**Background**

Trade fairs, showrooms and company lobbies want a host that visitors stop for. We need a life-size female android that greets and presents from one spot on the stand. She looks like an adult woman with a human face and hands, speaks and gestures, and works among the public all day. She is a premium product: appearance and safety come before cost. We expect to build 100 a year.

**Goals**

- She waves, points things out to either side, bows, nods, and tilts and turns her head. She turns at least 25° each way at the waist and 50° each way at the neck.
- Her mouth moves as she speaks. She blinks, smiles, and looks at the person before her.
- Each hand reaches at least 600 mm from the shoulder and bears a 0.3 kg load at the palm in any pose. Arm joints move at up to 100° a second.
- A technician can reach the mechanism of the face without cutting or unsticking its skin.

**Constraints**

- Height with base at most 1.95 m, arms hanging. Footprint at most 850 x 750 mm. Mass at most 60 kg.
- Free-standing, she does not tip under a push of 75 N from any side at 1.5 m above the floor. Some halls also insist on M10 floor anchors.
- A visitor may tug a hand sideways with 60 N. Visitors will step on the base.
- Where the body turns at the waist, no gap may admit a finger.
- One 230 V socket, a detachable lead with an IEC C13 connector, at most 500 W.
- An emergency stop on the product. After a stop or loss of mains, no limb may drop freely.
- Indoor halls, eight hours a day.

The designer's answer:

**Standing up to a push**

The push decides the lower half. I budget 45 kg, or 441 N. To stand against 75 N at 1.5 m, her weight must lie 75 × 1.5 / 441 = 0.255 m inside the line between any two neighbouring feet. A plain base of 500 x 420 mm gives 210 mm at best, which tips at 62 N. Widening the whole box would look like a pallet. So I keep covers of 500 x 420 and let the 10 mm steel base plate run on beyond them as two heels, two outriggers and two toes, 764 x 679 mm over all, each on a rubber foot. With the weight some 300 mm inside that hexagon she bears 441 × 0.3 / 1.5 = 88 N. For halls that want anchors, two M10 holes go through the outriggers, over steel sleeves 1 mm shorter than the feet. The anchors draw the sleeves onto the floor and spare the rubber.

She works from one spot, so the legs need no joints. Each is a steel tube, 32 x 3, inside a printed shell. Half the push gives a tube 54 N m at its weakest section, the 16 mm cable port near the foot. The section modulus there is about 1,020 mm³, so the stress is 53 MPa, against 235 for the steel. Aluminium tube of the same size would be strong enough, but the pelvis would sway 10 mm instead of 3.4.

**A waist that turns, leans and bows**

Presenting needs a turn, and bowing and a natural stance need two tilts, so the waist has three axes. The turn carries no weight about its axis, and an actuator rated at 15 N m does it. The trunk stands on a crossed roller slewing ring of 35 x 95 x 15, so most of the tipping load stays out of the actuator.

The bow is the hard case. An arm held out, with 1.5 kg of upper arm at no more than 130 mm, 0.5 kg of forearm at 340 mm, and 0.6 kg of hand and payload at 573 mm, asks 7 N m. Two arms forward make 14, and the trunk and head tilted 10° add about 4. That is 18 N m, which rules out the 15 N m actuator. Lean and bow get the next size, rated at 30 N m. Its brake holds 0.6 N m at the motor, times 64, which is 38 N m at the joint. Two identical yokes screwed back to back join these axes 90 mm apart.

Pelvis and waist band face each other with flat floors 2 to 2.5 mm apart. The gap is the same at every angle of turn, and no finger enters it.

**Arms from the shoulder outward**

Six axes an arm let her wave, present an open palm and hang her arms naturally: shoulder pitch and lift, arm twist, elbow, forearm twist and wrist. Upper arm, forearm and hand are 258, 240 and 185 mm, which makes 683 mm of reach. Both shoulder axes use the 15 N m actuator against the 7 N m above. A level forearm with payload asks 9.81 × (0.5 × 0.08 + 0.6 × 0.315) = 2.25 N m of elbow and arm twist. The elbow servo is rated at 3. For the twist, the neck's servo at 2 N m would fall short, so I take its longer-motored sister at 2.4. The wrist needs 0.44 of its 0.6 N m.

At lift, elbow and wrist the drive is screwed to a back plate, between the ears of a yoke. One ear is screwed to the output and the other runs on a pin in a ball bearing. On the twist axes the limb hangs on a crossed roller bearing, and the servo passes torque alone. The forearm's bearing takes 43 N m, or about 175 N at the palm. The hardest-worked metal I find in the arm is the elbow's back plate at its counterbores: a tug along the elbow's axis gives 60 N × 342 mm / 88 mm³ = 233 MPa, against 276 for 6061-T6.

**Three neck axes inside a slim neck**

The neck is 92 mm across, and I want pitch, roll and yaw to meet in one point, or the head slides as it nods. A pitch servo on its own axis, beside the roll servo, would reach 63 mm from the middle. The sleeve ends at 46. So the pitch servo lies in the chest and works through a parallel link on 24 mm cranks. Its peak of 6 N m puts 6 / (0.024 × cos 25°) = 276 N in the link. A head of 1.5 kg tipped 25° asks only 0.8 N m of the 2 rated.

**A face that comes off**

A hard mask cannot speak or smile, so face, neck and hands are soft silicone, mostly 2.5 mm thick. Eight micro servos move eyes, lids, brows and mouth corners, and a bus servo moves the jaw. The chin's skin is bonded to its own shell, screwed to the jaw. With wig and skull cap off and the head lifted off its post, four screws from behind and four untied cords free the whole mask, skin and all. I estimate that stretching the cheeks takes about 0.6 N m at the full 20° of jaw, all that its servo is rated for. Speech must stay well below that angle.

**Making a hundred**

She has some forty different painted outer pieces, most of them one or two to a robot. A mould for each would never pay at this volume, so they are sintered in nylon, the shells 2.5 to 3 mm thick. That lets me build in bosses, saddles and recesses freely. Dark panels are separate and glued into recesses, which gives a sharp colour edge without masking. The frames are milled from 6061, hubs and pins are turned, and the base, chest plates and retainers are cut by laser. Eyeballs, upper teeth and lenses are printed in resin. Drives, bearings, supply, computer and cameras are bought.

**Power, stop and leads**

A 600 W, 24 V supply sits in the base. Its inlet stands on the plate, so no mains wire moves with a cover. Two relays in series cut the motor rail, each held through its own pole of the red button on the box behind her ankles. The computer stays on. Motor and logic leads climb inside separate legs. At each moving joint the lead hangs in a loop, and clips on waist, arms and neck take some of the pull off the plugs.

**Order of work**

Base, leg posts, waist and chest frame go up first, then each arm outward to the hand. The arms get their covers as they are built; the shells of legs and trunk then close from the feet upward. The head is built on the bench, set on its post with two M4 screws and plugged in. The chest's back and the base covers come last, so the boards stay within reach.

**Check against the brief**

- Waist turn and neck turn: met, 30° and 60° each way where 25° and 50° are asked.
- Wave, pointing, bow, nod, tilt, speech, blink, smile and gaze: each has its axes. How they look is to be tested.
- Reach: met, 683 mm for 600.
- Payload: not yet sure, even with the load strapped to the hand, since the fingers cannot grip it. Rated torque is enough for the arm as drawn, but arm twist has only 7% to spare, and a wrist clutch of 0.15 / (9.81 × 0.24) = 0.064 kg uses that up. With the clutches that a tug calls for, this axis needs a stronger servo.
- Speed: set at 120° a second. The shoulders need 31 W of their 80 at rated torque; the servos are to be tested.
- Access to the face: met.
- Height: met, 1.76 m of 1.95. Footprint: met, 764 x 679 mm of 850 x 750.
- Mass: to be weighed. Adding up the pieces suggests nearer 51 kg than 45, still under 60.
- Push: 88 N by estimate, but a full bow with both arms out leaves (441 × 0.3 − 18) / 1.5 = 76, and a 60 N tug on a hand raised to 1.98 m asks 119 of the same 132 N m. That is too close on a rough 300 mm. The centre of mass must be worked out for each such pose and the feet moved outward if it falls short; then it is to be tested in the worst pose. M10 anchors: met.
- Tug on a hand: to be tested. The elbow's plate holds with 18% to spare, too little for a public tug: it must be 6 mm thick, not 5, for 60 × 342 / 127 = 162 MPa. But a tug can put 4.5 N m on the wrist servo, over 3 on the forearm twist's with the wrist bent, 19 on those of elbow and arm twist, and 45 on the waist turn's actuator, against peaks of 2, 2, 9, 6 and 35, so all five must give way unharmed. Each needs a slip clutch set between working load and peak, with the joint's angle read beyond it, and a hard stop that bears the tug, since the controller cannot hold a slipping joint; this costs some length and weight. Shoulder pitch and lift see 60 × 0.573 = 34 N m of their 35 before the arm's own weight, so they need the same. With the hand overhead, waist lean sees 60 × 0.892 = 54 N m and bow 60 × 0.802 = 48, over their brakes' 38 and near their drives' peak of 60: brakes and drives must be stronger.
- Stepping on the base: to be tested. The decks are 3 mm steel on pillars, but a heavy visitor over one heel can exceed that foot's 40 kg. All six feet must be rated for such a visitor plus their share of her own weight.
- Finger gap at the turning waist: met, 2.5 mm at most. The hems of abdomen and chest and the crook of the elbow are wider openings and need their own risk check. Soft gaiters must close all three, and the elbow's closing force be held to what a finger bears. The bow needs its 18 N m, which is 200 N at a hem 90 mm from the axis, so there a touch-sensitive edge must stop it.
- Mains connection: met, by a C14 inlet that takes the C13 lead. The 500 W: not yet held, since the motor fuse alone passes 480 W and the logic fuse 72 more. The controller must cap the drives' total current, which slows the biggest gestures, and the draw is then to be tested.
- Emergency stop: met, though its button sits near the floor and is slow to reach. A second button, in series with it, must sit on the back of the pelvis, with its leads down a leg. No free drop: to be tested. Lean and bow lock, but arms and neck have no brakes, to save weight. A resistor across the rail slows them as they sink; the speed is to be tested. If it is too high, they must get brakes after all.
- Eight-hour duty: to be tested for heat in the chest, which has one small fan, and for wear of gears, moving leads and silicone.
- Cost: not costed.

Two more trade-offs are mine. The fingers are passive, so she presents but does not grasp. The hand therefore needs a strap for its load, which isn't in the model yet, and the buyer has still to say whether a strap will do. The arms' twist and wrist axes and the neck's turn have no hard stops and rely on the controller. Once the arms' drives can slip, only the neck's turn may stay so.

**Weak feet, open joints and a low stop button**

The model that follows has none of the changes called for above. Those for feet, fingers, payload, stop and tugged arms and waist hold up her release; the power cap is software and can follow, before her first hall.

design.py (build123d, millimetres) builds the pieces and their assembly, and ends with product, the parts list, where each made piece names the folder of its shop programs. Part 1 of 5:

FILE: design.py
"""Life-size female exhibition android on a floor base: three waist axes, two arms of six, three neck axes and a moving face."""
import math
from collections import defaultdict
from contextlib import contextmanager
from functools import cache
from typing import Callable, NamedTuple

from build123d import *


LEFT, RIGHT = 1, -1  # the robot's own sides, as signs of x
FRONT, BACK = -1, 1  # signs of y
BOTH = (1, -1)
ON_FLOOR = (Align.CENTER, Align.CENTER, Align.MIN)
HANGING = (Align.CENTER, Align.CENTER, Align.MAX)
FAR = 400  # beyond any shell

# ---------------------------------------------------------------- skeleton
SOLE = 80  # top of the base
LEG_X = 78
LEAN_Z = 1010  # above the soles
BOW_Z = 90  # above the lean axis
SHOULDER_X, SHOULDER_Z = 177, 229  # from the bow axis
NECK_Z = 305  # above the bow axis
UPPER_ARM, FOREARM = 258, 240
EYE_X, EYE_Y, EYE_Z = 33, -67, 155  # from the neck centre

TURN, LEAN, NECK_ROLL = 16, 6, 3
ARM_POSE = {LEFT: dict(pitch=-150, lift=17, twist=-99, elbow=39, roll=41, wrist=-16),
            RIGHT: dict(pitch=2, lift=45, twist=84, elbow=9, roll=-75, wrist=-17)}

# Ranges, from the same stance. Each is the joint's own; the controller narrows them where links would meet, so a raised hand keeps off the face.
# Shoulder pitch and lift, elbow, neck pitch and roll, and the three waist axes have hard stops too, and the lift's keeps a hanging arm off the hip
TURN_RANGE, WAIST_RANGE = (-30, 30), (-10, 10)
ARM_RANGE = dict(pitch=(-205, 60), lift=(4, 135), twist=(-135, 135), elbow=(-15, 120), roll=(-105, 105), wrist=(-45, 45))
NECK_RANGE = dict(pitch=(-25, 25), roll=(-15, 15), yaw=(-60, 60))
OVERRUN = 1  # from the end of a range to its stop
ARM_LINKS = ("shoulder", "shoulder yoke", "upper arm", "elbow yoke", "forearm", "hand")
ARM_JOINTS = dict(pitch="shoulder pitch", lift="shoulder lift", twist="arm twist", elbow="elbow", roll="forearm twist", wrist="wrist")

# Working speeds in degrees a second; each joint has the torque of its drive, one to one
SPEEDS = {"waist": 30, "shoulder": 120, "twist": 120, "elbow": 120, "wrist": 120, "neck yaw": 90, "neck": 60, "eye": 300, "lid": 400, "jaw": 150, "brow": 300, "smile": 300}

# ---------------------------------------------------------------- standard parts
PITCH = {2: 0.4, 2.5: 0.45, 3: 0.5, 4: 0.7, 5: 0.8, 6: 1, 8: 1.25}
CLEAR = {2: 2.4, 3: 3.4, 4: 4.5, 5: 5.5, 6: 6.6, 8: 9, 10: 11}  # ISO 273
CAP = {2: 3.8, 2.5: 4.5, 3: 5.5, 4: 7, 5: 8.5, 6: 10, 8: 13}  # ISO 4762 heads
COUNTERBORE = {2: 4.4, 3: 6, 4: 7.5, 5: 9.5}
INSERT_D, INSERT_L = 4, 6  # M3 heat-set
WASHER, SUPPORT_RING, SPRING_PIN = (9, 0.8), (8, 1), (4, 12)  # ISO 7089 M4, DIN 988, ISO 8752
TAPPER_D, TAPPER_L, TAPPER_PILOT = 2.2, 7, 1.7  # tapping screw for plastics
LEAD_IN, SLIP, PRESS = 0.3, 0.04, 0.03  # chamfer; what a pilot lacks; what a plug has over
DRILL_POINT = 0.3  # of its diameter, at 118 degrees
K5, N7 = 0.006, 0.01  # the grip on a bearing's inner and outer ring


class Bearing(NamedTuple):
    name: str
    bore: float
    outside: float
    width: float
    race: float  # over the inner ring


B684, B686, B688 = Bearing("684", 4, 9, 4, 5.6), Bearing("686", 6, 13, 5, 8.2), Bearing("688", 8, 16, 5, 10.6)
R1505, R2008 = Bearing("1505", 15, 26, 5, 19.7), Bearing("2008", 20, 36, 8, 27.7)  # crossed rollers
SPIGOT = {B684: 3, B688: 6}  # the end of an idler pin, beyond its shoulder
SLEW = Bearing("slewing ring", 35, 95, 15, 66)
SLEW_INNER_PCD, SLEW_OUTER_PCD, SLEW_BOLTS = 45, 83, 8


# ---------------------------------------------------------------- drives and the joints built on them
class Drive(NamedTuple):
    """A bought drive. Its origin is the middle of the output face, which looks along +z; the case's long end lies at +x."""
    name: str
    width: float
    tail: float
    corner: float
    length: float  # rear face to output face
    flange: float
    pilot: float
    pcd: float
    count: int
    bolt: int  # thread in the flange
    feet: tuple  # tapped holes in the rear face
    foot: int  # their thread
    sockets: tuple  # two, for supply and bus: the heading of each, and its place outward, aside and behind the output face
    torque: tuple  # rated and peak, in N m
    brake: bool = False  # spring-applied, on the motor's shaft

    @property
    def bolts(self):
        return bolt_circle(self.pcd, self.count, 180 / self.count)


WAIST = Drive("Waist actuator", 72, 36, 36, 67, 44, 12, 34, 6, 4, ((20, 20), (20, -20), (-20, 20), (-20, -20)), 5, ((60, 36, 0, 33), (-60, 36, 0, 33)), (30, 60), True)
SHOULDER = Drive("Joint actuator", 60, 30, 30, 50, 36, 12, 26, 6, 4, ((17.5, 17.5), (17.5, -17.5), (-17.5, 17.5), (-17.5, -17.5)), 4, ((45, 30, 0, 22), (45, 30, 0, 30)), (15, 35))
ELBOW_SERVO = Drive("Elbow servo", 32, 42, 4, 39, 22, 6, 15, 4, 3, ((27, 10), (27, -10), (-4, 10), (-4, -10)), 3, ((0, 42, 7, 10), (0, 42, -7, 10)), (3, 9))
LARGE = Drive("Large servo", 28, 32, 8, 39, 22, 6, 15, 4, 3, ((17, 8.5), (17, -8.5), (-4, 8.5), (-4, -8.5)), 3, ((90, 14, -26, 19.5), (-90, 14, 26, 19.5)), (2, 6))
TWIST_SERVO = LARGE._replace(name="Twist servo", length=45, sockets=((90, 14, -26, 25.5), (-90, 14, 26, 25.5)), torque=(2.4, 6))  # the same gears behind a longer motor
SMALL = Drive("Small servo", 20, 24, 2, 26, 16, 4, 11, 4, 2, ((13, 6), (13, -6), (-3, 6), (-3, -6)), 2, ((90, 10, -21, 13), (-90, 10, 21, 13)), (0.6, 2))
MICRO_TORQUE = (0.2, 0.6)
PROUD, PILOT_H = 3, 0.8  # flange over case, pilot over flange
DRIVE_PLUGS, PLUG_DEEP = {"Actuator plug": (7.5, 16, 9), "Servo plug": (10, 7, 5.5)}, 6  # the grip that stands out of the case; the keyed nose inside it
SIDE_GAP = 1  # between a back plate and the idler ear
INSIDE_R = 4.5  # milled inside corners
STOP_ROOM = 0.4  # what a slot has over its stop screw's head
COLLAR, SHIM = (40, 2), 0.5  # an actuator's centring collar; shims take up the scatter of its length
LIP, RETAINER_T, HUB_PILOT, HUB_SHORT = 1.5, 1.5, 2, 0.3
EAR_LEAD = (1, 2)  # the bevel that leads a yoke over its drive
PULLER = {B684: 2, B688: 3}  # the thread in an idler pin's head, by which it is drawn out with its bearing


class Hinge(NamedTuple):
    """A drive on a back plate, between the ears of a yoke. The axis is y, the output looks along -y and the yoke hangs along -z."""
    drive: Drive
    plate: float
    ear: float
    radius: float
    web: float  # from the axis
    web_t: float
    bearing: Bearing
    stop: tuple = (0, 0)  # thread and length of the cap screw whose head is the stop

    @property
    def half(self):
        return (self.drive.length + self.plate + SIDE_GAP) / 2

    @property
    def back(self):
        return self.half - SIDE_GAP - self.plate, self.half - SIDE_GAP

    @property
    def outer(self):
        return self.half + self.ear

    @property
    def sole(self):
        return self.web + self.web_t

    @property
    def stop_r(self):
        return self.radius - 2.5 - CAP[self.stop[0]] / 2


WAIST_HINGE = Hinge(WAIST, 8, 6, 25, 38, 7, B688, (5, 6))
LIFT = Hinge(SHOULDER, 6, 6, 22, 40, 5, B688, (4, 5))
ELBOW = Hinge(ELBOW_SERVO, 5, 6, 17, 32, 5, B688, (2.5, 4))
NECK_HINGE = ELBOW._replace(drive=LARGE)
WRIST = Hinge(SMALL, 4, 4, 9, 13, 4, B684)


class Twist(NamedTuple):
    """A servo in a cage under a yoke's web; it turns a hub that runs in the cage's floor, on a crossed roller bearing with both rings clamped.
    The bearing carries the limb; the servo's flange floats on its spline, and passes torque alone."""
    name: str
    hinge: Hinge
    drive: Drive
    bearing: Bearing
    cage: float  # half width, along the hinge
    breadth: float  # of the floor, likewise, across it
    screws: tuple  # x, y of the retainer's four screws
    thread: int  # of those

    @property
    def horn(self):
        return self.hinge.sole + self.drive.length

    @property
    def floor(self):
        return self.horn + SIDE_GAP + LIP + self.bearing.width

    @property
    def end(self):
        return self.floor + RETAINER_T + self.thread + SIDE_GAP

    @property
    def collar(self):
        return self.bearing.bore + 4


ARM_TWIST = Twist("Large", LIFT, TWIST_SERVO, R2008, 22, LIFT.radius, (18, 12.5), 3)
FOREARM_TWIST = Twist("Forearm", ELBOW, SMALL, R2008, 20, 20, (15.5, 15.5), 3)  # its bearing takes 170 N across the palm
NECK_TWIST = Twist("Small", NECK_HINGE, SMALL, R1505, 17.5, NECK_HINGE.radius, (13.5, 9), 2)
CAGE_FLARE, BONE_FLARE = (-56, -62), (64, 76)  # where elbow yoke and forearm frame widen toward that bearing


class Bone(NamedTuple):
    """The frame from a twist hub to the next hinge, whose axis is its origin."""
    name: str
    twist: Twist
    hinge: Hinge
    top: float
    foot: float
    spine: tuple  # y of its two faces
    posts: tuple  # z of the cover screws
    windows: tuple  # z of the lightening holes
    window: float  # their diameter


HUMERUS = Bone("Upper arm", ARM_TWIST, ELBOW, UPPER_ARM - ARM_TWIST.end, 8, (13.5, 21.5), (72, 132), (89, 115), 10)
ULNA = Bone("Forearm", FOREARM_TWIST, WRIST, FOREARM - FOREARM_TWIST.end, 6, (10.5, 16.5), (60, 144), (82, 100, 126), 6)
PITCH_FACE, BRACKET_FOOT = 47, 10  # lift axis to pitch flange
FRONT_THREADS = (49.5, 12, 15)  # round a joint actuator's flange: circle, count and first angle
PITCH_STOP, PITCH_SLOT = 105, 3  # the one that takes the stop screw, from behind over the top on the left side; the depth of its slot in the bracket
CAP_SCREWS, BAND_SCREW = ((-12, -41), (12, -41)), (-10, -77)  # x, z on the shoulder yoke
HOOD_SCREWS, HOOD_THREAD, HOOD_FOOT = ((-41, -6), (-41, 10)), 5, -44  # x, y on the shoulder bracket; the hood's foot ends short of the stop screw
ELBOW_SCREWS = (-12, 12)
TONGUE_W, TONGUE_END, TONGUE_SCREW = 18, 42, 33
HEAD_POST_W, HEAD_POST_Y, HEAD_POST_FOOT = 20, (10.5, 16.5), 5
HEAD_SOCKET_Z, HEAD_SCREWS = 93, (99, 109)  # the head is built on the bench and set on a post, heights from the neck centre

# Base, mostly
BASE_W, BASE_D, BASE_R, BASE_Y = 500, 420, 20, -65
HEEL_FOOT, SIDE_FOOT, TOE_FOOT = (233, 265), (365, -55), (175, -380)  # their hexagon stays some 300 from the centre of mass, so she bears a push of a fifth of her weight at 1.5 m
FOOT_D, FOOT_H, FOOT_IN, OUTRIGGER_W = 30, 17, 17, 56
ANCHOR_X, ANCHOR_SLEEVE = 315, (22, 5, FOOT_H - 1)  # tube, wall and length: where a hall asks for M10 floor anchors, they draw these sleeves onto the floor, and spare the feet
PLATE_T, DECK_T, SKIRT_T = 10, 3, 2  # the deck bears a visitor who steps on it
PLATE_TOP = FOOT_H + PLATE_T
SKIRT_Z = PLATE_TOP + 1
PILLAR_H, SKIRT_H = SOLE - DECK_T - PLATE_TOP, SOLE - DECK_T - SKIRT_Z
TUBE_D, TUBE_WALL = 32, 3
FLANGE_W, FLANGE_L, FLANGE_T, FLANGE_BOLTS = 56, 84, 6, (16, 30)

# Pelvis and waist
PELVIS_PLATE_Z, PELVIS_PLATE = 927, (216, 124, 12)
SLEW_SINK = 3
TUBE_FROM, TUBE_TO = PLATE_TOP + 1 - SOLE, PELVIS_PLATE_Z - 1
HUB_D, HUB_T, HUB_SINK, HUB_BOLTS = SLEW.outside, 11, 8, (29, 12)
TURN_STOP, STOP_SPACER = 270, (7, 5)  # the slewing ring's front screw stands on a spacer, and its head runs in an arc slot of the hub
WAIST_FOOT = LEAN_Z - (PELVIS_PLATE_Z + PELVIS_PLATE[2] - SLEW_SINK + SLEW.width + HUB_T)  # lean axis over the hub
WAIST_FOOT_T, WAIST_PLATE_R = 7, 35
YOKE_BOLTS = (19, 10)  # clear here, and tapped where the crossed yoke has them
BAND_POSTS, BELLY_POSTS = ((-31, -18), (31, -18)), ((-9, 41), (9, 41))  # x, z from the lean axis

# Chest frame, from the bow axis
SPINE_Y, SHEET_T = 30, 3
SPINE_TOP, SPINE_SCREWS, SPINE_PINS = 100, (54, 74, 94), (64, 84)
BLOCK_T, BLOCK_LOW, BLOCK_PORT, BLOCK_SCREWS = 10, -52, -40, (-44, -7, 7)
BLOCK_X = SHOULDER_X - PITCH_FACE - SHOULDER.length - BLOCK_T / 2
CHEEK_X, CHEEK_T, CHEEK_R, CHEEK_LOW, CHEEK_SCREWS = 25.5, 8, 12, -112, (-105, -88)
NECK_CRANK, NECK_LINK, LINK_R, NECK_CORE_SCREW, NOD_STOP_R = 24, 58, 8.5, 25.5, 15
FRONT_POSTS = ((-52, 240), (52, 240), (-48, 100), (48, 100))
BACK_POSTS = ((-55, 215), (55, 215), (-14, 70), (14, 70))

# ---------------------------------------------------------------- shells
WALL, ARM_WALL, SEAM = 3, 2.5, 0.2
RECESS, GLUE, INSET_GAP, LINE = 1.2, 0.1, 0.3, 1.4
SPLAY = 50  # the walls of a recess that wraps round a shell fan out from an upright line so far behind the seam, and leave no feather edge
POST_D, POST_GRIP, COVER_GRIP = 9, 4, 11
SCATTER = 0.6  # more room round the screws of long shells

# The left leg, from the soles
LEG_ROWS = ((105, 49, 107, -33, 35, 2.2), (150, 48, 106, -33, 36, 2.2), (200, 45, 109, -35, 42, 2.2), (260, 40, 115, -39, 51, 2.2), (305, 35, 122, -43, 59, 2.2),
            (355, 30, 129, -46, 64, 2.2), (400, 29, 128, -49, 60, 2.2), (440, 28, 123, -54, 53, 2.3), (490, 27, 120, -59, 49, 2.4), (550, 27, 121, -59, 51, 2.4),
            (610, 27, 127, -62, 56, 2.2), (660, 26, 137, -66, 62, 2.1), (705, 23, 149, -70, 69, 2), (750, 21, 159, -74, 77, 2), (786, 19, 164, -76, 85, 2),
            (820, 13, 166, -77, 96, 2), (860, -10, 161, -79, 106, 2), (900, -60, 152, -83, 105, 2), (940, -112, 144, -85, 96, 2), (995, -128, 129, -85, 84, 2))
BELLY_ROWS = ((770, -54, 54, -8, 14, 2), (786, -64, 64, -30, 38, 2), (805, -84, 84, -55, 68, 2), (840, -112, 112, -75, 96, 2), (885, -120, 120, -85, 102, 2),
              (930, -112, 112, -85, 88, 2), (995, -100, 100, -72, 66, 2))
FOOT_ROWS = ((-6, -42, 42, -172, 60, 2.8), (12, -43, 43, -175, 62, 2.8), (28, -42, 42, -160, 61, 2.7), (44, -39, 39, -112, 56, 2.5), (62, -36, 36, -66, 48, 2.3),
             (80, -36, 36, -46, 43, 2.2), (102, -35, 35, -40, 41, 2.2), (128, -31, 31, -36, 38, 2.2))
ANKLE_Z, KNEE_Z, CROTCH_Z, RIM_Z, RIM_R = 120, 412, 786, 977, 5
FOOT_SADDLES, SHIN_SADDLES, THIGH_SADDLES, SADDLE_X, SADDLE_H, SADDLE_GRIP = (96,), (134, 385), (455, 716), 22, 10, 3
PELVIS_SCREW_Z, PELVIS_BOSS = 893, (14, 1.5)
KNEE_CAP = ((56, 561, 8), (102, 561, 8), (112, 540, 20), (110, 470, 30), (96, 443, 10), (66, 443, 10), (46, 474, 20), (46, 540, 20))
KNEE_RIM = ((66, 630), (88, 630), (90, 614), (99, 584, 12), (116, 548, 20), (114, 466, 30), (98, 434, 10), (63, 434, 10), (40, 470, 20), (40, 548, 20), (55, 584, 12), (64, 614))
KNEE_VENT = ((70, 612), (84, 612), (89, 597), (65, 597))
KNEE_RIBS = ((((68, 627, 2), (86, 627, 2), (88, 614), (66, 614)), 7), (((58, 582), (96, 582), (99, 576), (55, 576)), 5),  # outline and height: the vent's hood, the brow under it,
             (((54, 438), (64, 426), (97, 426), (107, 438), (109, 434), (99, 421), (62, 421), (52, 434)), 2))  # and the chevron below the cap
SHIN_PANEL, SHIN_PANEL_TURN = ((20.5, 409, 0), (1.5, 385), (-23, 282), (-24, 223), (-15, 161), (7.5, 146, 0), (13.5, 160, 0), (17.5, 252), (20.5, 323)), 40
CALF_PANEL, CALF_PANEL_TURN = ((-17, 409, 0), (6, 409, 0), (22, 365), (12, 315), (-12, 268, 0), (-18, 340)), -60
THIGH_LINE = ((156, 780), (140, 730), (106, 670), (101, 620), (110, 580))
GROIN = ((0, 738, 0), (50, 738), (92, 760), (117, CROTCH_Z, 0))
THIGH_SLITS = (((42, 670), (56, 649)), ((42, 643), (55, 623)))
GROIN_HOLES = tuple((40 + 8 * i + 3 * j, 757 + 4 * i + 9 * j) for i in range(4) for j in range(3))[:-1]
PELVIS_LINES = (((118, 789), (130, 812), (138, 845)), ((140, 866), (110, 884), (84, 890)))
BELLY_LINE = ((-68, 890), (0, 882), (68, 890))
PELVIS_INSET = ((82, 966), (104, 966), (96, 938), (77, 936))
HIP_Y, HIP_Z, HIP_DISC = -6, 870, (38, 42)

# Waist band and abdomen, from the lean axis
BAND_ROWS = ((-32, -130, 130, -92, 90, 2.2), (-22, -117, 117, -87, 84, 2.2), (-12, -111, 111, -83, 79, 2.2), (10, -110, 110, -80, 76, 2.2),
             (40, -104, 104, -76, 72, 2.2))  # its sides are round about the lean axis, so the abdomen's hem keeps its gap
BAND_Z, BAND_JOIN = (-27, 30), (79, -2)
TURN_GAP, WAIST_PORT = 2.5, (95, 70)  # band and pelvis face each other with flat floors, too close for a finger at any turn; each always covers the other's oval port
BAND_INSET = ((53, -19.5), (58, -9), (70, -7), (76, -25))  # half of a strip along the hem, which rises at each end
BAND_PANEL = ((34.5, -20, 2), (41, 2, 3), (63, 0, 3), (60, -20, 2))
ABDOMEN_ROWS = ((-20, -125, 125, -93, 87, 2.3), (14, -120, 120, -89, 84, 2.3), (45, -111, 111, -86, 80, 2.3), (72, -104, 104, -83, 77, 2.3),
                (95, -97, 97, -79, 73, 2.3), (120, -90, 90, -72, 67, 2.3))
ABDOMEN_TOP, ABDOMEN_JOIN, BEAD_R = 110, (69, 56), 4.5
LOW_BEAD, HIGH_BEAD = (-3, 27, 14), (57, 78, 68)  # height in the middle, at the crest and at the side
BEAD_CREST = 74
ABDOMEN_VENTS = ((((-60, 36), (-34, 10), (0, 5), (34, 10), (60, 36)), 4.5), (((-50, 86), (-32, 69), (0, 65), (32, 69), (50, 86)), 4))
ABDOMEN_PORTS = (((52, 38), (60, 47), (68, 37), (60, 32)), ((42, 93), (52, 92), (56, 103), (44, 103)))
ABDOMEN_PANEL = ((29.5, 36, 2), (33, 60, 3), (57.5, 56, 3), (56.5, 32, 2))

# Chest and collar, from the bow axis
CHEST_ROWS = ((-6, -109, 109, -89, 83, 2.4), (40, -111, 111, -92, 83, 2.4), (80, -119, 119, -93, 84, 2.5), (120, -129, 129, -94, 87, 2.6), (160, -134, 134, -94, 90, 2.8),
              (200, -133, 133, -89, 88, 3), (235, -132, 132, -77, 81, 3), (260, -131, 131, -64, 73, 2.9), (273, -126, 126, -58, 68, 2.6), (283, -104, 104, -56, 66, 2.2),
              (293, -72, 72, -56, 65, 2), (304, -60, 60, -56, 64, 2), (332, -54, 54, -56, 64, 2))
BUST_X, BUST_Z, BUST_R, BUST_UP, BUST_DOWN, BUST_H = 66, 140, 66, 92, 58, 44
CHEST_HEM = ((0, 36), (45, 36, 30), (84, 4, 22), (112, 20), (150, 20))
COLLAR_LINE = ((150, 266), (112, 266, 60), (62, 282, 30), (28, 268, 60), (0, 268))
COLLAR_TOP = 323
COLLAR_NOTCH = ((0, 280), (10, 280, 5), (20, 304, 20), (42, 325), (0, 325))
ARMHOLE = 70
GRILLE = ((27, 243), (68, 269), (113, 232), (72, 241))
GRILLE_HOLES = ((52, 249), (60, 249), (68, 249), (76, 248), (84, 246), (64, 256), (72, 256))
CHEST_WINDOW = ((0, 198, 0), (30, 219), (80, 227), (119, 203, 0), (113, 179, 0), (70, 187), (28, 172), (13, 134, 0), (0, 148, 0))
STERNUM = ((0, 143), (9, 114), (25, 92), (17, 91), (6, 102), (0, 104))
CHEST_LENS, CHEST_LAMP = ((15, 186, 0), (34, 192), (58, 208, 0), (44, 217), (17, 204)), (33, 202)
HEART_LENS, HEART_LAMP = ((0, 217), (16, 232), (0, 234)), (0, 227.5)
COLLAR_LENS, COLLAR_TURN, COLLAR_LAMP = ((-19, 278, 2), (-19, 294, 4), (8, 312, 2), (20, 297, 2), (2, 283, 8)), 40, (-2, 294)
CHEST_SLIT = ((-62, 67), (-36, 78), (-18, 102))  # y, z
CHEST_CREASE, HEM_LIP = ((23, 85), (58, 60), (76, 24)), (6, 2)
BACK_VENTS = tuple(range(206, 247, 8))
BACK_LINE = ((122, 170), (96, 120), (40, 92), (6, 88))

# Arms, hanging, from the shoulder, the elbow and the wrist
BALL_R, HOOD_R = 46, 36.5
SHOULDER_ROWS = ((-120, -36, 37, -37, 37, 2), (-85, -36, 39, -39, 39, 2), (-62, -37, 42, -42, 42, 2.2), (-42, -40, 44, -44.5, 44.5, 2.4), (-20, -45, 46, -46, 46, 2.2),
                 (0, -46, 46, -46, 46, 2), (16, -43, 43, -43, 43, 2), (30, -35, 35, -35, 35, 2), (40, -23, 23, -23, 23, 2))
CAP_EDGE = ((60, -100), (24, -100, 20), (-30, -50), (-60, -50))
TWIST_SEAM = 110
UPPER_ARM_ROWS = ((10, -30, 30, -32, 32, 2.2), (50, -33, 34, -34, 34, 2.1), (100, -36, 37, -36, 36, 2), (160, -37, 37, -37, 37, 2))
CROOK, CROOK_LIP = ((-50, 22), (-2, 22, 16), (16, 58, 16), (50, 70)), (4, 1.2)
UPPER_ARM_LINE, UPPER_ARM_GROOVE = ((-23.5, 139), (4.5, 139), (17, 130), (19, 101), (18.5, 70)), 3.5
FOREARM_ROWS = ((4, -20, 20, -24, 24, 2.4), (40, -22, 22, -25, 25, 2.2), (100, -28, 28, -30, 30, 2.1), (160, -32, 32, -33, 33, 2), (204, -33, 33, -33, 33, 2))
FOREARM_SPAN = (13, 194)
FOREARM_LINE, FOREARM_RING = ((16, 54), (4, 68), (-8, 105), (-10, 142), (-27, 146)), 50
CUFF_SCALLOP = (16, 7)  # half width and height

# The left hand: palm toward -y, thumb toward +x
HAND_SKIN, CUFF, CUFF_ROOM, CUFF_LIP = 2.5, 11, (42, 25), 14.8
PALM_ROWS = ((-108, -30, 34, -4.5, 4.5, 2.6), (-102, -38, 38, -9, 9, 3), (-90, -40, 40, -12, 12, 3), (-66, -39, 40, -14, 14, 2.8), (-42, -34, 36, -16.5, 16.5, 2.6),
             (-20, -26, 27, -17, 17, 2.8), (0, -24, 24, -17, 17, 3), (20, -23, 23, -17.5, 17.5, 3))
FINGERS = ((28, 33, 174, 8.8), (9.5, 10, 185, 8.9), (-9.5, -12, 180, 8.6), (-28, -33, 160, 7.9))  # x of root and tip, reach, radius
FINGER_ROOT = 84
PIP_D, PIP_BACK, PALM_PIPS = 1.6, 14, ((0, -80), (56, -96))  # pips on both faces of the core centre it in the mould, behind each finger's tip and at these places
THUMB_ROWS = ((-110, 54, 60, -3, 3, 2), (-106, 50, 64, -6.5, 6.5, 2), (-96, 47, 65, -8.5, 8.5, 2), (-80, 44, 64, -9.5, 9.5, 2), (-62, 32, 58, -11, 11, 2),
              (-44, 17, 45, -12, 12, 2), (-24, 4, 22, -8, 8, 2))

# Head, from the neck centre
FACE_SKIN, SKULL_WALL, FACE_EDGE = 2.5, 2.2, 2  # the skins are a liquid silicone of 5 Shore A that cures in a hot mould; it gives 0.15 MPa at twice its length
NECK_R, NECK_TOP = 46, (68, 92)  # its rim in front and behind
HEAD_ROWS = ((47, -11, 11, -76, -45, 2), (51, -25, 25, -82, -25, 2), (61, -40, 40, -85, 14, 2), (75, -53, 53, -86, 42, 2), (90, -61, 61, -86, 56, 2.1),
             (120, -70, 70, -87, 72, 2.4), (155, -73, 73, -87, 85, 2.6), (185, -75, 75, -89, 90, 2.5), (215, -71, 71, -83, 86, 2.3),
             (240, -57, 57, -66, 70, 2.1), (252, -42, 42, -48, 54, 2), (259, -28, 28, -31, 38, 2))
BONES = ((33, 158, 21, 13, -5, 0), (34, 155, 15, 10, 6, 0), (42, 122, 20, 20, 6, 0),  # orbit, eye, cheek
         (0, 90, 27, 18, 3, 0), (0, 60, 18, 11, 5, 0), (0, 128, 13, 20, 6, 0))  # mouth, chin, nose
FEATURES = ((0, 146, 8, 18, 3.5, 0), (0, 129, 9, 12, 5, 0), (0, 118, 10, 8, 10, 0), (13, 114, 5.5, 6, 6, 0), (8, 109.5, 3.5, 2.5, -3.5, 0),  # nose
            (0, 101, 3, 6, -1, 0), (7, 93.5, 11, 3.8, 2.6, -0.12), (0, 84, 16, 4.6, 4.6, 0), (0, 89, 17, 1.8, -2.6, 0), (24, 90.5, 4, 4, -1.6, 0),  # lips
            (0, 74, 15, 4, -1.2, 0), (34, 164, 12, 1.8, -0.8, 0),  # folds of chin and lids
            (42, 158, 9, 9, 2.4, 0))  # the lids swell over the eye, and keep their wall
EYE_OPENING = ((20, 153.5, 0), (27, 160.5), (40, 161), (47.5, 155.5, 0), (40, 149.5), (28, 149.5))
MOUTH = ((-22, 90.2), (-10, 88.6), (10, 88.6), (22, 90.2))
BROW = ((15, 171, 0), (16, 175, 0), (42, 180), (57, 172, 0), (42, 175.5))
LASHES = ((20.5, 155.5), (27, 161.4), (40, 162), (50, 156))
EAR_AT, EAR_TURN, EAR_T = (69, -9, 139), 48, 6
EAR = ((-8, 14, 0), (10, 26), (32, 22), (32, -2), (18, -16), (10, -29), (-8, -20, 0))
EAR_BOWL = ((6, 10), (14, 21), (28, 18), (27, 0), (15, -13), (6, -10))
HAIR_ROWS = ((88, -36, 36, 10, 70, 2), (102, -60, 60, -12, 86, 2), (125, -79, 79, -38, 98, 2), (150, -92, 92, -62, 106, 2), (175, -97, 97, -78, 110, 2),
             (205, -95, 95, -83, 108, 2), (232, -83, 83, -80, 96, 2), (255, -60, 60, -59, 72, 2), (267, -39, 39, -37, 49, 2), (274, -18, 18, -15, 27, 2))
HAIRLINE = ((0, 252, 0), (4, 235, 0), (38, 231), (63, 212), (68, 180), (74, 160, 0), (74, 60, 0))
EAR_GAP = ((-120, 160), (-22, 160), (-12, 168, 8), (26, 168, 14), (26, 118, 20), (40, 70), (-120, 70))  # y, z
BUN_AT, BUN_R = (0, 102, 140), 36

# ---------------------------------------------------------------- inside the head
NECK_CORE_Z, NECK_CORE_HEM, NECK_CORE_TAB = 20, 52, 16  # below its hem only two tabs back the skin, which gives way to the collar when the head both nods and rolls
EYE_R, IRIS_D, IRIS_BACK, LID_GAP, LID_R, LID_ARC, LID_SWING = 13, 12, -7, 0.5, 14.7, (20, 100), 50
CRANK, LINK, LINK_T, PLAY, TILT_RISE = 16, 90, 2.2, 0.3, 25
PIN_D, PIN_HOLE, CAMERA_LEAD = 2, 2.2, (3, IRIS_BACK, 4.2)
CAMERA_WAY, CAMERA_WAY_AT = 2.5, (3.2, IRIS_BACK, 4.5)  # the lead's crimped contacts pass the eyeball before their housing goes on
MICRO_L, MICRO_W, MICRO_MID, MICRO_HOLES, MICRO_EAR = 22.8, 12.2, -5.3, (-19.2, 8.6), 2.5
MICRO_DOWN, MICRO_UP, MICRO_BOSS, SPLINE_TOP, SPLINE_D = 15.9, 6.8, 10.8, 13.8, 4.8
CRANK_SOCKET, CRANK_CAP, RACK_T = 2.5, 1.2, 4.5
LINK_OFF = SPLINE_TOP + CRANK_CAP + PLAY  # from a servo's ears to its link
FRAME_ARM, EYE_POST, LID_LEVER, EYE_LEVER = (7, 9.7), (10, 13), (16, 19), (-8, -5)
FINGER_T, FRAME_CHEEK, PAN_Y = 4, 13, 22
PAN_Z = EYE_LEVER[0] - PLAY + LINK_OFF
RACK_X, RACK_Y, RACK_PITCH, RACK_SCREWS = LID_LEVER[1] + PLAY + LINK_T + LINK_OFF, EYE_Y + LINK, 25, (-4, 39)
DECK_Z, BULKHEAD = (115.5, 120), (45.5, 50)
JAW_Y, JAW_Z, JAW_X, JAW_T, JAW_END, JAW_SWING = -22, 99, 35.5, 3.5, (-55, 79), 20  # the pivot; inner face, thickness and front end of the side bars
SKULL_LUG, SKULL_LUG_Y, CROWN_SCREW, CAP_SCREW = (57, 126), -6, (24, 232), (18, 127)
CORDS = {"brow": ((30, 179), (30, 194)), "smile": ((27, 92), (36, 126))}  # x, z of the mesh tab in the skin, and of the eyelet in the skull that its cord runs up to
TAB_D, TAB_T, EYELET_D = 8, 0.4, 6
SKULL_EDGE = ((-FAR, 97), (-62, 97), (-45, 78), (FACE_EDGE, 78))  # y, z: it backs the upper lip and the cheeks
CHIN_SHELL = (20, 85)  # half width and top: it ends inside the mouth's corners, so the whole cheek shares the stretch
CHIN_SCREW, CHIN_SEAT = (6, 72), -78  # x and z; y of the face between chin shell and jaw
CORD_RANGE, PAY_OUT = {"brow": (0, 25), "smile": (-60, 25)}, 2.5  # below zero a smile crank pays its cord out, by so many degrees for each of the jaw's
LID_HUB, LID_POST, LID_POST_Y, LID_DOWEL = 15, (48.3, 50.5), -34, (1.5, 4)  # the lid's outer pivot: from the eye's centre, from the middle, its post's foot, and its pin
USB_HUB, USB_HUB_AT, USB_HUB_SCREW = (20, 22, 7), (-12, 213), 14
HUB_PORTS = {"left eye": (-2, 7), "right eye": (2, 7), "left ear": (-7, 7), "right ear": (7, 7), "USB": (0, -5)}
MICROPHONE_X, MICROPHONE_AT, MICROPHONE = 68.5, (14, 142), (6, 2.2)

# ---------------------------------------------------------------- electrics
BOARD_T, STANDOFF, LAMP_D, LAMP_H = 1.6, 8, 8, 4
FACE_BOARD, FACE_BOARD_HOLES, FACE_BOARD_Z, FACE_BOARD_LIFT = (60, 52), (26, 22), 168, 3
MAIN_BOARD, MAIN_BOARD_HOLES, MAIN_BOARD_Z = (124, 80), (57, 35), 149
STOP_BOARD, STOP_BOARD_HOLES, STOP_BOARD_AT = (120, 72), (55, 31), (-158, 92)
SUPPLY, SUPPLY_HOLES, SUPPLY_AT = (225, 124, 41), (75, 25), (0, -160)
COMPUTER, COMPUTER_HOLES, COMPUTER_Z = (84, 62, 24), (46, 24), 146
CONVERTER_L, CONVERTER_H, CONVERTER_HOLE, CONVERTER_Z, CONVERTER_X = 58, 22, 33, 147, 20
SPEAKER_Z, SPEAKER_LIFT, FAN_Z, SQUARE_40 = 214, 20, 226, (16, 16)
PILLARS = {side: tuple((x, BASE_Y + side * y) for x, y in ((-225, 165), (-225, 14), (0, 14), (225, 14), (225, 165))) for side in BOTH}  # of each cover
INLET_AT, INLET_CUT, INLET_WINDOW = (130, BASE_Y + BASE_D / 2 - SKIRT_T - 1, 52), (47.5, 27.5), (54, 33)
INLET_BRACKET, INLET_SCREWS = (80, 22, 45), (33, -15)  # it stands on the plate, so no mains wire moves with a cover
EARTH_STUDS, COVER_EARTH = ((105, 60), (150, -80), (195, 60), (195, -190)), (195, 30)  # on the plate; on each deck, from the seam
SWITCH_BOX, SWITCH_BOX_Y, SWITCH_BOX_SCREWS = (112, 56, 16), 111, ((-46, 18), (46, 18))
BUTTON_DEEP = 22
STOP_AT, RESET_AT, PILOT_AT, BUTTON_HOLE, PANEL_T = (15, -7), (-34, -14), (-24, 16), 16.2, 2.5
TUBE_PORT, TUBE_PORT_Z, PORT_DEEP = 16, -28, 7
TIE_H, TIE_D = 8, 6  # cable ties: height of the cable over the face, and the loop, drawn loose
BASE_TIES = ((160, -30), (172, -30))
TRAY_TIES = ((-38, 62, 0), (-25, 56, 0), (-3, 60, 0), (-28, 244, 0), (-73, 201, 90), (73, 201, 90))  # x, z and turn
CLIP_W, CLIP_T, CLIP_REACH = 6, 1, 8  # P-clips: the band, and from screw to cable
CORD_GRIP, CORD_GRIP_AT, CORD_SLOT = 6, (23.5, -7.5), 4.2  # in the forearm retainer's ear; the finished lead enters by the slot, and the slit grip is snapped in round it
LOOP_NOTCH = (32, 237, 22)  # x, z and width: the loop from neck pitch to neck roll swings through the top of the tray
GROMMET, GROMMETS = 20, ((-4, 91), (-31, 86))
COMPUTER_PORTS = {"USB": (-30, 1), "speaker": (0, 1), "bus": (-4, -1)}  # x, and the upper or lower edge

# The plugs of each board: x, y and height
PLUGS = {"Stop board": {"supply": (-44, -18, 16), "motors": (48, -15, 15), "logic": (-36, 27, 15), "reset": (-14, 28, 7), "stop": (12, 28, 7), "pilot": (42, 28, 7)},
         "Distribution board": {"left arm": (-41, 31, 16), "neck": (-16, 31, 16), "head": (16, 31, 16), "right arm": (41, 31, 16), "collar": (-52, -6, 7),
                                "lamps": (-54, 5, 7), "fan": (-42, 5, 7), "12 V": (-22, 4, 13), "6 V": (6, 5, 11), "5 V": (44, -6, 7), "computer": (40, 5, 7),
                                "left shoulder": (-42, -30, 14), "waist": (-21, -30, 14), "motors": (1, -30, 16), "logic": (21, -30, 11), "right shoulder": (42, -30, 14)},
         "Face servo board": {"eye tilt": (-11, 21, 6), "eye pan": (0, 21, 6),
                              **{f"{hand} {muscle}": (x, y, 6) for hand, x in (("left", -24), ("right", 24)) for muscle, y in (("smile", -11), ("lid", 0), ("brow", 11))}}}
POLE_PITCH = 7.2  # XT60
HEAD_PLUG, HEAD_TIE_Z = (0, -33, TIE_H - FACE_BOARD_LIFT), 127  # the face servo board's supply plug lies flat, and its lead leaves downward through a tie
HEAD_PLUG_PEG, PEG_D = (3.85, -21.2), 3  # Micro-Fit 3.0, 5 poles


class Clip(NamedTuple):
    """A screwed P-clip, which takes the pull of a moving cable off its plug."""
    at: tuple  # the screw, on its piece
    out: tuple  # of the face
    along: tuple  # the cable
    d: float
    wall: float = 0  # if it is tapped through


WAIST_LEAD, SHOULDER_LEAD, BUS_LEAD, HEAD_LEAD, USB_LEAD = 6, 5, 4, 5, 4  # over the sheath
CLIPS = {"Pelvis plate": [Clip((-20, PELVIS_PLATE[1] / 2, PELVIS_PLATE[2] / 2), (0, 1, 0), (3, 0, -2), WAIST_LEAD)],
         "Waist bracket": [Clip((-8, WAIST_HINGE.back[1], -31), (0, 1, 0), (1, 0, 0), WAIST_LEAD, WAIST_HINGE.plate)],
         "Shoulder yoke": [Clip((-ARM_TWIST.cage, 25, -42.5), (-1, 0, 0), (0, 0, -1), BUS_LEAD), Clip((-ARM_TWIST.cage, -17, -95), (-1, 0, 0), (0, 0, 1), BUS_LEAD)],
         "Upper arm frame": [Clip((4, HUMERUS.spine[0], 102), (0, -1, 0), (0, 0, -1), BUS_LEAD, 8), Clip((-ELBOW_SERVO.width / 2, 17.5, 58), (-1, 0, 0), (0, 0, -1), BUS_LEAD)],
         "Forearm frame": [Clip((0, ULNA.spine[0], 112), (0, -1, 0), (0, 0, -1), BUS_LEAD, 6)],
         "Neck yoke": [Clip((6, NECK_TWIST.cage, -52), (0, 1, 0), (2, 0, 1), HEAD_LEAD, 3), Clip((6, -NECK_TWIST.cage, -52), (0, -1, 0), (-2, 0, -1), USB_LEAD, 3)]}


# ---------------------------------------------------------------- sculpted bodies
class Form(NamedTuple):
    """A body along z. Rows are (z, x0, x1, y0, y1, n): n is 2 for an ellipse and grows with the fullness of the section."""
    rows: tuple
    step: float = 16  # between sections
    count: int = 24  # points round a section
    relief: Callable = None  # gives a point its new y
    crowd: float = 0  # draws the points toward the front


@cache
def even(rows, step):
    """Rows at even steps, on curves that pass through the given ones and never overshoot them."""
    spans = [math.hypot(b[0] - a[0], max(abs(v - u) for u, v in zip(a[1:5], b[1:5])) / 2) for a, b in zip(rows, rows[1:])]
    rates = [[(v - u) / h for u, v in zip(a, b)] for a, b, h in zip(rows, rows[1:], spans)]
    slopes = [rates[0], *([2 * p * q / (p + q) if p * q > 0 else 0 for p, q in zip(a, b)] for a, b in zip(rates, rates[1:])), rates[-1]]
    out, count = [], max(round(sum(spans) / step), 4)
    for i in range(count + 1):
        s, k = i * sum(spans) / count, 0
        while k < len(spans) - 1 and s > spans[k]:
            s, k = s - spans[k], k + 1
        t, h = s / spans[k], spans[k]
        out.append(tuple((1 + 2 * t) * (1 - t) ** 2 * a + t * (1 - t) ** 2 * h * p + t * t * (3 - 2 * t) * b + t * t * (t - 1) * h * q
                         for a, b, p, q in zip(rows[k], rows[k + 1], slopes[k], slopes[k + 1])))
    return out


@cache
def row_at(rows, z):
    return min(even(rows, 0.25), key=lambda row: abs(row[0] - z))


def ring(form, row):
    """The points of one section, starting behind."""
    z, x0, x1, y0, y1, n = row
    for k in range(form.count):
        t = math.tau * (k + 0.5) / form.count - math.pi
        t -= form.crowd * math.sin(t)
        r = (abs(math.sin(t)) ** n + abs(math.cos(t)) ** n) ** (-1 / n)
        x, y = (x0 + x1 + (x1 - x0) * r * math.sin(t)) / 2, (y0 + y1 - (y1 - y0) * r * math.cos(t)) / 2
        yield Vector(x, form.relief(x, y, z) if form.relief else y, z)


@cache
def hull(form, depth=0):
    """The solid of a form, or what lies deeper than depth under its skin."""
    grid, wires = [list(ring(form, row)) for row in even(form.rows, form.step)], []
    for k, points in enumerate(grid):
        below, above = grid[max(k - 1, 0)], grid[min(k + 1, len(grid) - 1)]
        normals = [(points[(i + 1) % form.count] - points[i - 1]).cross(above[i] - below[i]).normalized() for i in range(form.count)]
        rise = sum(n.Z for n in normals) / form.count
        sunk = [p - (Vector(n.X, n.Y).normalized() * min((1 - rise * n.Z) / math.hypot(n.X, n.Y), 3) + Vector(0, 0, rise)) * depth for p, n in zip(points, normals)]
        wires.append(Wire([Edge.make_spline(sunk, periodic=True, parameters=list(range(form.count + 1)))]))
    return Solid.make_loft(wires)


def skin_y(form, x, z, side=FRONT):
    """Where the skin lies in front of or behind a point."""
    _, x0, x1, y0, y1, n = row_at(form.rows, z)
    y = (y0 + y1 + side * (y1 - y0) * max(1 - abs((2 * x - x0 - x1) / (x1 - x0)) ** n, 0) ** (1 / n)) / 2
    return form.relief(x, y, z) if form.relief else y


def swell(bumps, x, z):
    """The height of soft bumps (x, z, half width, half height, height, slope); those off the middle stand on both sides."""
    return sum(high * math.exp(-((u - cx) / wide) ** 2 - ((z - cz - slope * (u - cx)) / tall) ** 2)
               for cx, cz, wide, tall, high, slope in bumps for u in ((x, -x) if cx else (x,)))


# ---------------------------------------------------------------- plain features
def block(xs, ys, zs):
    return Solid.make_box(*(max(v) - min(v) for v in (xs, ys, zs)), Plane((min(xs), min(ys), min(zs))))


def rod(a, b, d):
    way = Vector(b) - Vector(a)
    return Solid.make_cylinder(d / 2, way.length, Plane(a, z_dir=way))


def join(*solids):
    add(list(solids), clean=False)


def cut(*solids):
    add(list(solids), clean=False, mode=Mode.SUBTRACT)


def keep(solid):
    add(solid, clean=False, mode=Mode.INTERSECT)


def polar(r, degrees):
    return r * math.cos(math.radians(degrees)), r * math.sin(math.radians(degrees))


def bolt_circle(d, count, start=0):
    return tuple(polar(d / 2, start + 360 * k / count) for k in range(count))


def corners(x, y):
    return tuple((a * x, b * y) for a in BOTH for b in BOTH)


def flipped(points, side=-1):
    return tuple((side * p[0], *p[1:]) for p in points)


def whole(points):
    """A symmetric outline from its half at +x."""
    return (*points, *flipped([p for p in reversed(points) if p[0]]))


def winding(points):
    return math.copysign(1, sum(a[0] * b[1] - a[1] * b[0] for a, b in zip(points, (*points[1:], points[0]))))


def grown(points, grow):
    """The corners of a polygon whose sides have moved outward."""
    spots, up = [Vector(p[:2]) for p in points], Vector(0, 0, winding(points))
    for a, p, b in zip(spots[-1:] + spots, spots, spots[1:] + spots[:1]):
        m, n = (p - a).normalized().cross(up), (b - p).normalized().cross(up)
        yield p + (m + n) * (grow / (1 + m.dot(n)))


@cache
def outline(points, grow=0):
    """A face through corners (u, v) or (u, v, radius)."""
    points = points[::round(winding(points))]
    spots = list(grown(points, grow))
    with BuildSketch() as sketch:
        Polygon(*spots, align=None)
        for spot, point in zip(spots, points):
            if len(point) > 2:
                fillet(sketch.vertices().sort_by_distance(spot)[0], point[2])
    return sketch.face()


def flowing(points, grow=0):
    """A face inside a control polygon: its edge flows past the points (u, v) and runs into the corners (u, v, 0)."""
    spots, edges = list(grown(points, grow)), []
    for k, p in enumerate(spots):
        before, after = k - 1, (k + 1) % len(spots)
        start, end = (spots[i] if len(points[i]) > 2 else (spots[i] + p) / 2 for i in (before, after))
        if len(points[k]) == 2:
            edges.append(Edge.make_bezier(start, p, end))
        elif len(points[after]) > 2:
            edges.append(Edge.make_line(p, end))
    return Face(Wire(edges))


def stroke(points, width):
    """A narrow face along a flowing line."""
    spots = [Vector(p) for p in points]
    across = [(spots[min(k + 1, len(spots) - 1)] - spots[max(k - 1, 0)]).normalized().cross(Vector(0, 0, width / 2)) for k in range(len(spots))]
    edge = lambda side: [((p + n * side).X, (p + n * side).Y, *([0] if k in (0, len(spots) - 1) else [])) for k, (p, n) in enumerate(zip(spots, across))]
    return flowing((*edge(1), *edge(-1)[::-1]))


def bar(a, b, width):
    with BuildSketch() as sketch:
        SlotCenterPoint((Vector(a) + Vector(b)) / 2, b, width)
    return sketch.face()


def along_x(face, x0, x1):
    """A prism from a face drawn in (y, z)."""
    return Solid.extrude(Plane.YZ.offset(x0) * face, (x1 - x0, 0, 0))


def along_y(face, y0=0, y1=-FAR):
    """A prism from a face drawn in (x, z); unless told otherwise, out through the front."""
    return Solid.extrude(Plane.XZ.offset(-y0) * face, (0, y1 - y0, 0))


def splayed(face, side=FRONT):
    """From a face drawn in (x, z) on the seam, out through the front or back; it widens in x as it goes."""
    section = lambda k: Plane.XZ.offset(side * (1 - k) * SPLAY) * face.outer_wire().transform_geometry(Matrix([[k, 0, 0, 0], [0, 1, 0, 0], [0, 0, 1, 0]]))
    return Solid.make_loft([section(1), section(3)], ruled=True)


def along_z(face, z0, z1):
    return Solid.extrude(Plane.XY.offset(z0) * face, (0, 0, z1 - z0))


def mirrored(piece, plane=Plane.YZ):
    with BuildPart() as other:
        mirror(piece, plane)
    return other.part


# ---------------------------------------------------------------- holes in metal
X, Y, Z = Vector(1, 0, 0), Vector(0, 1, 0), Vector(0, 0, 1)


class Bore(NamedTuple):
    kind: str  # drill, tap, ream, sink (flat-bottomed) or seat (bored)
    at: tuple
    way: Vector
    d: float
    depth: float
    through: bool = True


def cleared(at, way, thread, depth):
    return Bore("drill", at, way, CLEAR[thread], depth)


def sunk(at, way, thread, depth, head=None):
    return cleared(at, way, thread, depth), Bore("sink", at, way, COUNTERBORE[thread], head or thread + 0.2, False)


def tapped(at, way, thread, through=None):
    return Bore("tap", at, way, thread, through or 2 * thread + 1, bool(through))


def clip_holes(piece):
    return [Bore("tap", clip.at, -Vector(clip.out), 3, clip.wall or 5, bool(clip.wall)) for clip in CLIPS.get(piece, ())]


def bearing_seat(at, way, bearing, depth, through):
    return Bore("seat", at, way, bearing.outside - N7, depth, False), Bore("sink", at, way, bearing.outside - 3, through)


def drill(holes):
    for hole in holes:
        at = Vector(hole.at)
        with Locations(Plane(at, z_dir=hole.way)):
            Cylinder(hole.d / 2, hole.depth, align=ON_FLOOR, mode=Mode.SUBTRACT)
            if hole.kind == "tap" and not hole.through:
                Cylinder((hole.d - PITCH[hole.d]) / 2, hole.depth + 3 * PITCH[hole.d], align=ON_FLOOR, mode=Mode.SUBTRACT)
            if hole.kind == "drill" and not hole.through:
                with Locations((0, 0, hole.depth)):
                    Cone(hole.d / 2, 0.1, DRILL_POINT * hole.d, align=ON_FLOOR, mode=Mode.SUBTRACT)
            if hole.kind in ("ream", "seat"):
                Cone(hole.d / 2 + LEAD_IN, hole.d / 2, LEAD_IN, align=ON_FLOOR, mode=Mode.SUBTRACT)


def turned(points, degrees):
    return [(v.X, v.Y) for v in (Vector(p).rotate(Axis.Z, degrees) for p in points)]


def back_plate_holes(hinge, tail):
    """For the drive's feet, the idler pin and the stop screw; tail is the way of the drive's long end, from +x toward +z."""
    y = hinge.back[1]
    holes = [hole for x, z in turned(hinge.drive.feet, tail) for hole in sunk((x, y, z), -Y, hinge.drive.foot, hinge.plate)]
    holes.append(Bore("ream", (0, y, 0), -Y, SPIGOT[hinge.bearing], hinge.plate))
    if hinge != WRIST:
        x, z = polar(hinge.stop_r, tail)
        holes.append(tapped((x, y, z), -Y, hinge.stop[0], hinge.plate))
    return holes


def flange_holes(drive, plane, depth):
    """Pilot bore and bolt circle, into the face that lies on a drive's flange."""
    return [Bore("ream", plane.origin, -plane.z_dir, drive.pilot, depth), *(cleared(plane.from_local_coords(at), -plane.z_dir, drive.bolt, depth) for at in drive.bolts)]


def keyhole(radius, half, length):
    """A round end at the origin on a bar that runs up to length."""
    with BuildSketch() as sketch:
        Circle(radius)
        with Locations((0, length / 2)):
            Rectangle(2 * half, abs(length))
        if half < radius:
            fillet([v for v in sketch.vertices() if abs(abs(v.X) - half) < 0.01 and abs(v.Y) < radius], 6)
    return sketch.face()


def flared(radius, half, length, flare):
    """A round end on a bar as wide as itself, which widens to half between two heights."""
    if half == radius:
        return keyhole(radius, half, length)
    with BuildSketch() as sketch:
        Circle(radius)
        add(outline(whole(((radius, 0), (radius, flare[0], INSIDE_R), (half, flare[1], INSIDE_R), (half, length)))))
    return sketch.face()

def profiled(side, front, holes):
    """A piece that is milled to one outline from the side and to another from the front."""
    with BuildPart() as piece:
        extrude(side, FAR, both=True)
        extrude(front, FAR, both=True, mode=Mode.INTERSECT)
        drill(holes)
    return piece.part


# ---------------------------------------------------------------- base and leg posts
def flange_bolts():
    return [(side * LEG_X + x, y) for side in BOTH for x, y in corners(*FLANGE_BOLTS)]


def shifted(points, by):
    return [(x + by[0], y + by[1]) for x, y in points]


def base_feet():
    return whole((HEEL_FOOT, SIDE_FOOT, TOE_FOOT))


def anchors():
    return whole(((ANCHOR_X, SIDE_FOOT[1]),))


def inlet_screws():
    return [(side * INLET_SCREWS[0], INLET_SCREWS[1]) for side in BOTH]


def base_plate_holes():
    threads = ((8, flange_bolts()), (6, base_feet()), (5, PILLARS[FRONT] + PILLARS[BACK]), (4, EARTH_STUDS), (4, shifted(inlet_screws(), INLET_AT)),
               (3, shifted(corners(*STOP_BOARD_HOLES), STOP_BOARD_AT)))
    return [*(tapped((*at, PLATE_T), -Z, thread, PLATE_T) for thread, spots in threads for at in spots),
            *(cleared((*at, PLATE_T), -Z, 4, PLATE_T) for at in shifted(corners(*SUPPLY_HOLES), SUPPLY_AT))]


@cache
def make_base_plate():
    """Beyond the covers it runs on as two heels, two outriggers and two toes."""
    edge, back, front, r = BASE_W / 2, BASE_Y + BASE_D / 2, BASE_Y - BASE_D / 2, FOOT_D / 2
    (heel_x, heel_y), (side_x, side_y), (toe_x, toe_y) = HEEL_FOOT, SIDE_FOOT, TOE_FOOT
    heel = (edge - OUTRIGGER_W, back), (heel_x - FOOT_IN, heel_y + FOOT_IN), (edge, heel_y + FOOT_IN)
    outrigger = (edge, side_y + OUTRIGGER_W / 2), (side_x + FOOT_IN, side_y + FOOT_IN), (side_x + FOOT_IN, side_y - FOOT_IN), (edge, side_y - OUTRIGGER_W / 2)
    toe = (edge, front), (toe_x + r, toe_y - FOOT_IN), (toe_x - FOOT_D, toe_y - FOOT_IN), (toe_x - OUTRIGGER_W, toe_y + FOOT_IN)
    with BuildPart() as plate:
        with BuildSketch():
            add(outline(whole([(x, y, r) for x, y in (*heel, *outrigger, *toe)])))
            with Locations(*anchors()):
                Circle(CLEAR[10] / 2, mode=Mode.SUBTRACT)
        extrude(amount=PLATE_T)
        drill(base_plate_holes())
    return plate.part


def make_anchor_sleeve():
    d, wall, length = ANCHOR_SLEEVE
    return stack(0, (d, length), bore=d - 2 * wall)


def cover_earth(side):
    return COVER_EARTH[0], BASE_Y + side * COVER_EARTH[1]


def deck(side):
    """The base has a front and a rear cover, which slide off under the feet; the rear one is slotted for the legs."""
    with BuildPart() as half:
        with BuildSketch():
            with Locations((0, BASE_Y)):
                RectangleRounded(BASE_W, BASE_D, BASE_R)
                with Locations((0, side * (SEAM - BASE_D / 2))):
                    Rectangle(2 * BASE_W, BASE_D, mode=Mode.SUBTRACT)
            with Locations(*PILLARS[side]):
                Circle(3, mode=Mode.SUBTRACT)
            with Locations(cover_earth(side)):
                Circle(CLEAR[4] / 2, mode=Mode.SUBTRACT)
            if side == BACK:
                add([bar((s * LEG_X, 0), (s * LEG_X, BASE_Y), TUBE_D + 4) for s in BOTH], mode=Mode.SUBTRACT)
                with Locations((0, SWITCH_BOX_Y)):
                    with Locations(STOP_AT, RESET_AT, PILOT_AT):
                        Circle(12, mode=Mode.SUBTRACT)
                    with Locations(*SWITCH_BOX_SCREWS):
                        Circle(CLEAR[3] / 2, mode=Mode.SUBTRACT)
        extrude(amount=DECK_T)
    return half.part


@cache
def make_front_deck():
    return deck(FRONT)


@cache
def make_rear_deck():
    return deck(BACK)


def skirt_windows(rear):
    """(x, height over the skirt's edge, width, height) of the vents and the window for the mains inlet."""
    vents = [(x, SKIRT_H / 2, 5, 32) for x in range(-170, 71, 16)]
    return [*vents, (INLET_AT[0], INLET_AT[2] - SKIRT_Z, *INLET_WINDOW)] if rear else []


def skirt(rear):
    with BuildPart() as band:
        with BuildSketch():
            RectangleRounded(BASE_W, BASE_D, BASE_R)
            RectangleRounded(BASE_W - 2 * SKIRT_T, BASE_D - 2 * SKIRT_T, BASE_R - SKIRT_T, mode=Mode.SUBTRACT)
            with Locations((0, SEAM - BASE_D / 2)):
                Rectangle(2 * BASE_W, BASE_D, mode=Mode.SUBTRACT)
        extrude(amount=SKIRT_H)
        for x, z, wide, high in skirt_windows(rear):
            with Locations((x, BASE_D / 2, z)):
                Box(wide, 3 * SKIRT_T, high, mode=Mode.SUBTRACT)
    return band.part


@cache
def make_front_skirt():
    return skirt(False)


@cache
def make_rear_skirt():
    return skirt(True)


@cache
def make_inlet_bracket():
    wide, deep, high = INLET_BRACKET
    section = outline(((0, 0, 2 * SKIRT_T), (0, high), (-SKIRT_T, high), (-SKIRT_T, SKIRT_T, SKIRT_T), (-deep, SKIRT_T), (-deep, 0)))
    with BuildPart() as bracket:
        extrude(Plane.YZ * section, wide / 2, both=True)
        with Locations((0, 0, INLET_AT[2] - PLATE_TOP)):
            Box(INLET_CUT[0], 3 * SKIRT_T, INLET_CUT[1], mode=Mode.SUBTRACT)
        with Locations(*inlet_screws()):
            Hole(CLEAR[4] / 2)
    return bracket.part


@cache
def make_leg_flange():
    with BuildPart() as flange:
        with BuildSketch():
            RectangleRounded(FLANGE_W, FLANGE_L, 10)
            Circle(TUBE_D / 2 + 0.2, mode=Mode.SUBTRACT)
            with Locations(*corners(*FLANGE_BOLTS)):
                Circle(CLEAR[8] / 2, mode=Mode.SUBTRACT)
        extrude(amount=FLANGE_T)
    return flange.part


def leg_tube_holes():
    return [Bore("drill", (0, TUBE_D / 2, TUBE_PORT_Z), -Y, TUBE_PORT, PORT_DEEP), tapped((0, -TUBE_D / 2, PELVIS_SCREW_Z), Y, 3, 4),
            *(tapped((0, TUBE_D / 2, z), -Y, 3, 4) for z in (*FOOT_SADDLES, *SHIN_SADDLES, *THIGH_SADDLES, PELVIS_SCREW_Z))]


@cache
def make_leg_tube():
    with BuildPart() as tube:
        with BuildSketch(Plane.XY.offset(TUBE_FROM)):
            Circle(TUBE_D / 2)
            Circle(TUBE_D / 2 - TUBE_WALL, mode=Mode.SUBTRACT)
        extrude(amount=TUBE_TO - TUBE_FROM)
        drill(leg_tube_holes())
    return tube.part


# ---------------------------------------------------------------- frame of pelvis and waist
def pelvis_plate_holes():
    top = PELVIS_PLATE[2]
    seat, relief = top - SLEW_SINK, top - SLEW_SINK - 1
    return [Bore("seat", (0, 0, top), -Z, SLEW.outside, SLEW_SINK, False), Bore("sink", (0, 0, seat), -Z, SLEW.race + 6, 1, False),
            Bore("seat", (0, 0, relief), -Z, COLLAR[0], relief), *(Bore("sink", (side * LEG_X, 0, top), -Z, TUBE_PORT, top) for side in BOTH), *clip_holes("Pelvis plate"),
            *(hole for at in SHOULDER.feet for hole in sunk((*at, relief), -Z, SHOULDER.foot, relief)),
            *(tapped((*at, seat), -Z, 4, seat) for at in bolt_circle(SLEW_OUTER_PCD, SLEW_BOLTS)), *(tapped((*at, top), -Z, 8, top) for at in flange_bolts())]


@cache
def pelvis_plate_outline():
    x, y, flat = PELVIS_PLATE[0] / 2, PELVIS_PLATE[1] / 2, FLANGE_L / 2
    return outline(whole(((50, y, 20), (x, flat, 10), (x, -flat, 10), (50, -y, 20))))


@cache
def make_pelvis_plate():
    with BuildPart() as plate:
        extrude(pelvis_plate_outline(), PELVIS_PLATE[2])
        drill(pelvis_plate_holes())
    return plate.part


def hub(drive, steps):
    """Turned from steps (diameter, length), counted from the drive's flange; a recess takes the drive's pilot, and the last step is a pilot in turn."""
    with BuildPart() as part:
        z = 0
        for d, length in steps:
            with Locations((0, 0, z)):
                Cylinder(d / 2, length, align=ON_FLOOR)
            z += length
        rims = part.edges().filter_by(GeomType.CIRCLE).sort_by(Axis.Z)
        chamfer([rims[0], rims[-1]], LEAD_IN)
        Cylinder(drive.pilot / 2, HUB_PILOT, align=ON_FLOOR, mode=Mode.SUBTRACT)
    return part.part


WAIST_HUB_L = LEAN_Z - WAIST_FOOT - PELVIS_PLATE_Z - PROUD + SHIM
WAIST_HUB = ((SLEW.bore - SLIP, WAIST_HUB_L - HUB_T), (56, 1), (HUB_D, HUB_T - 1), (SHOULDER.pilot - SLIP, HUB_PILOT))
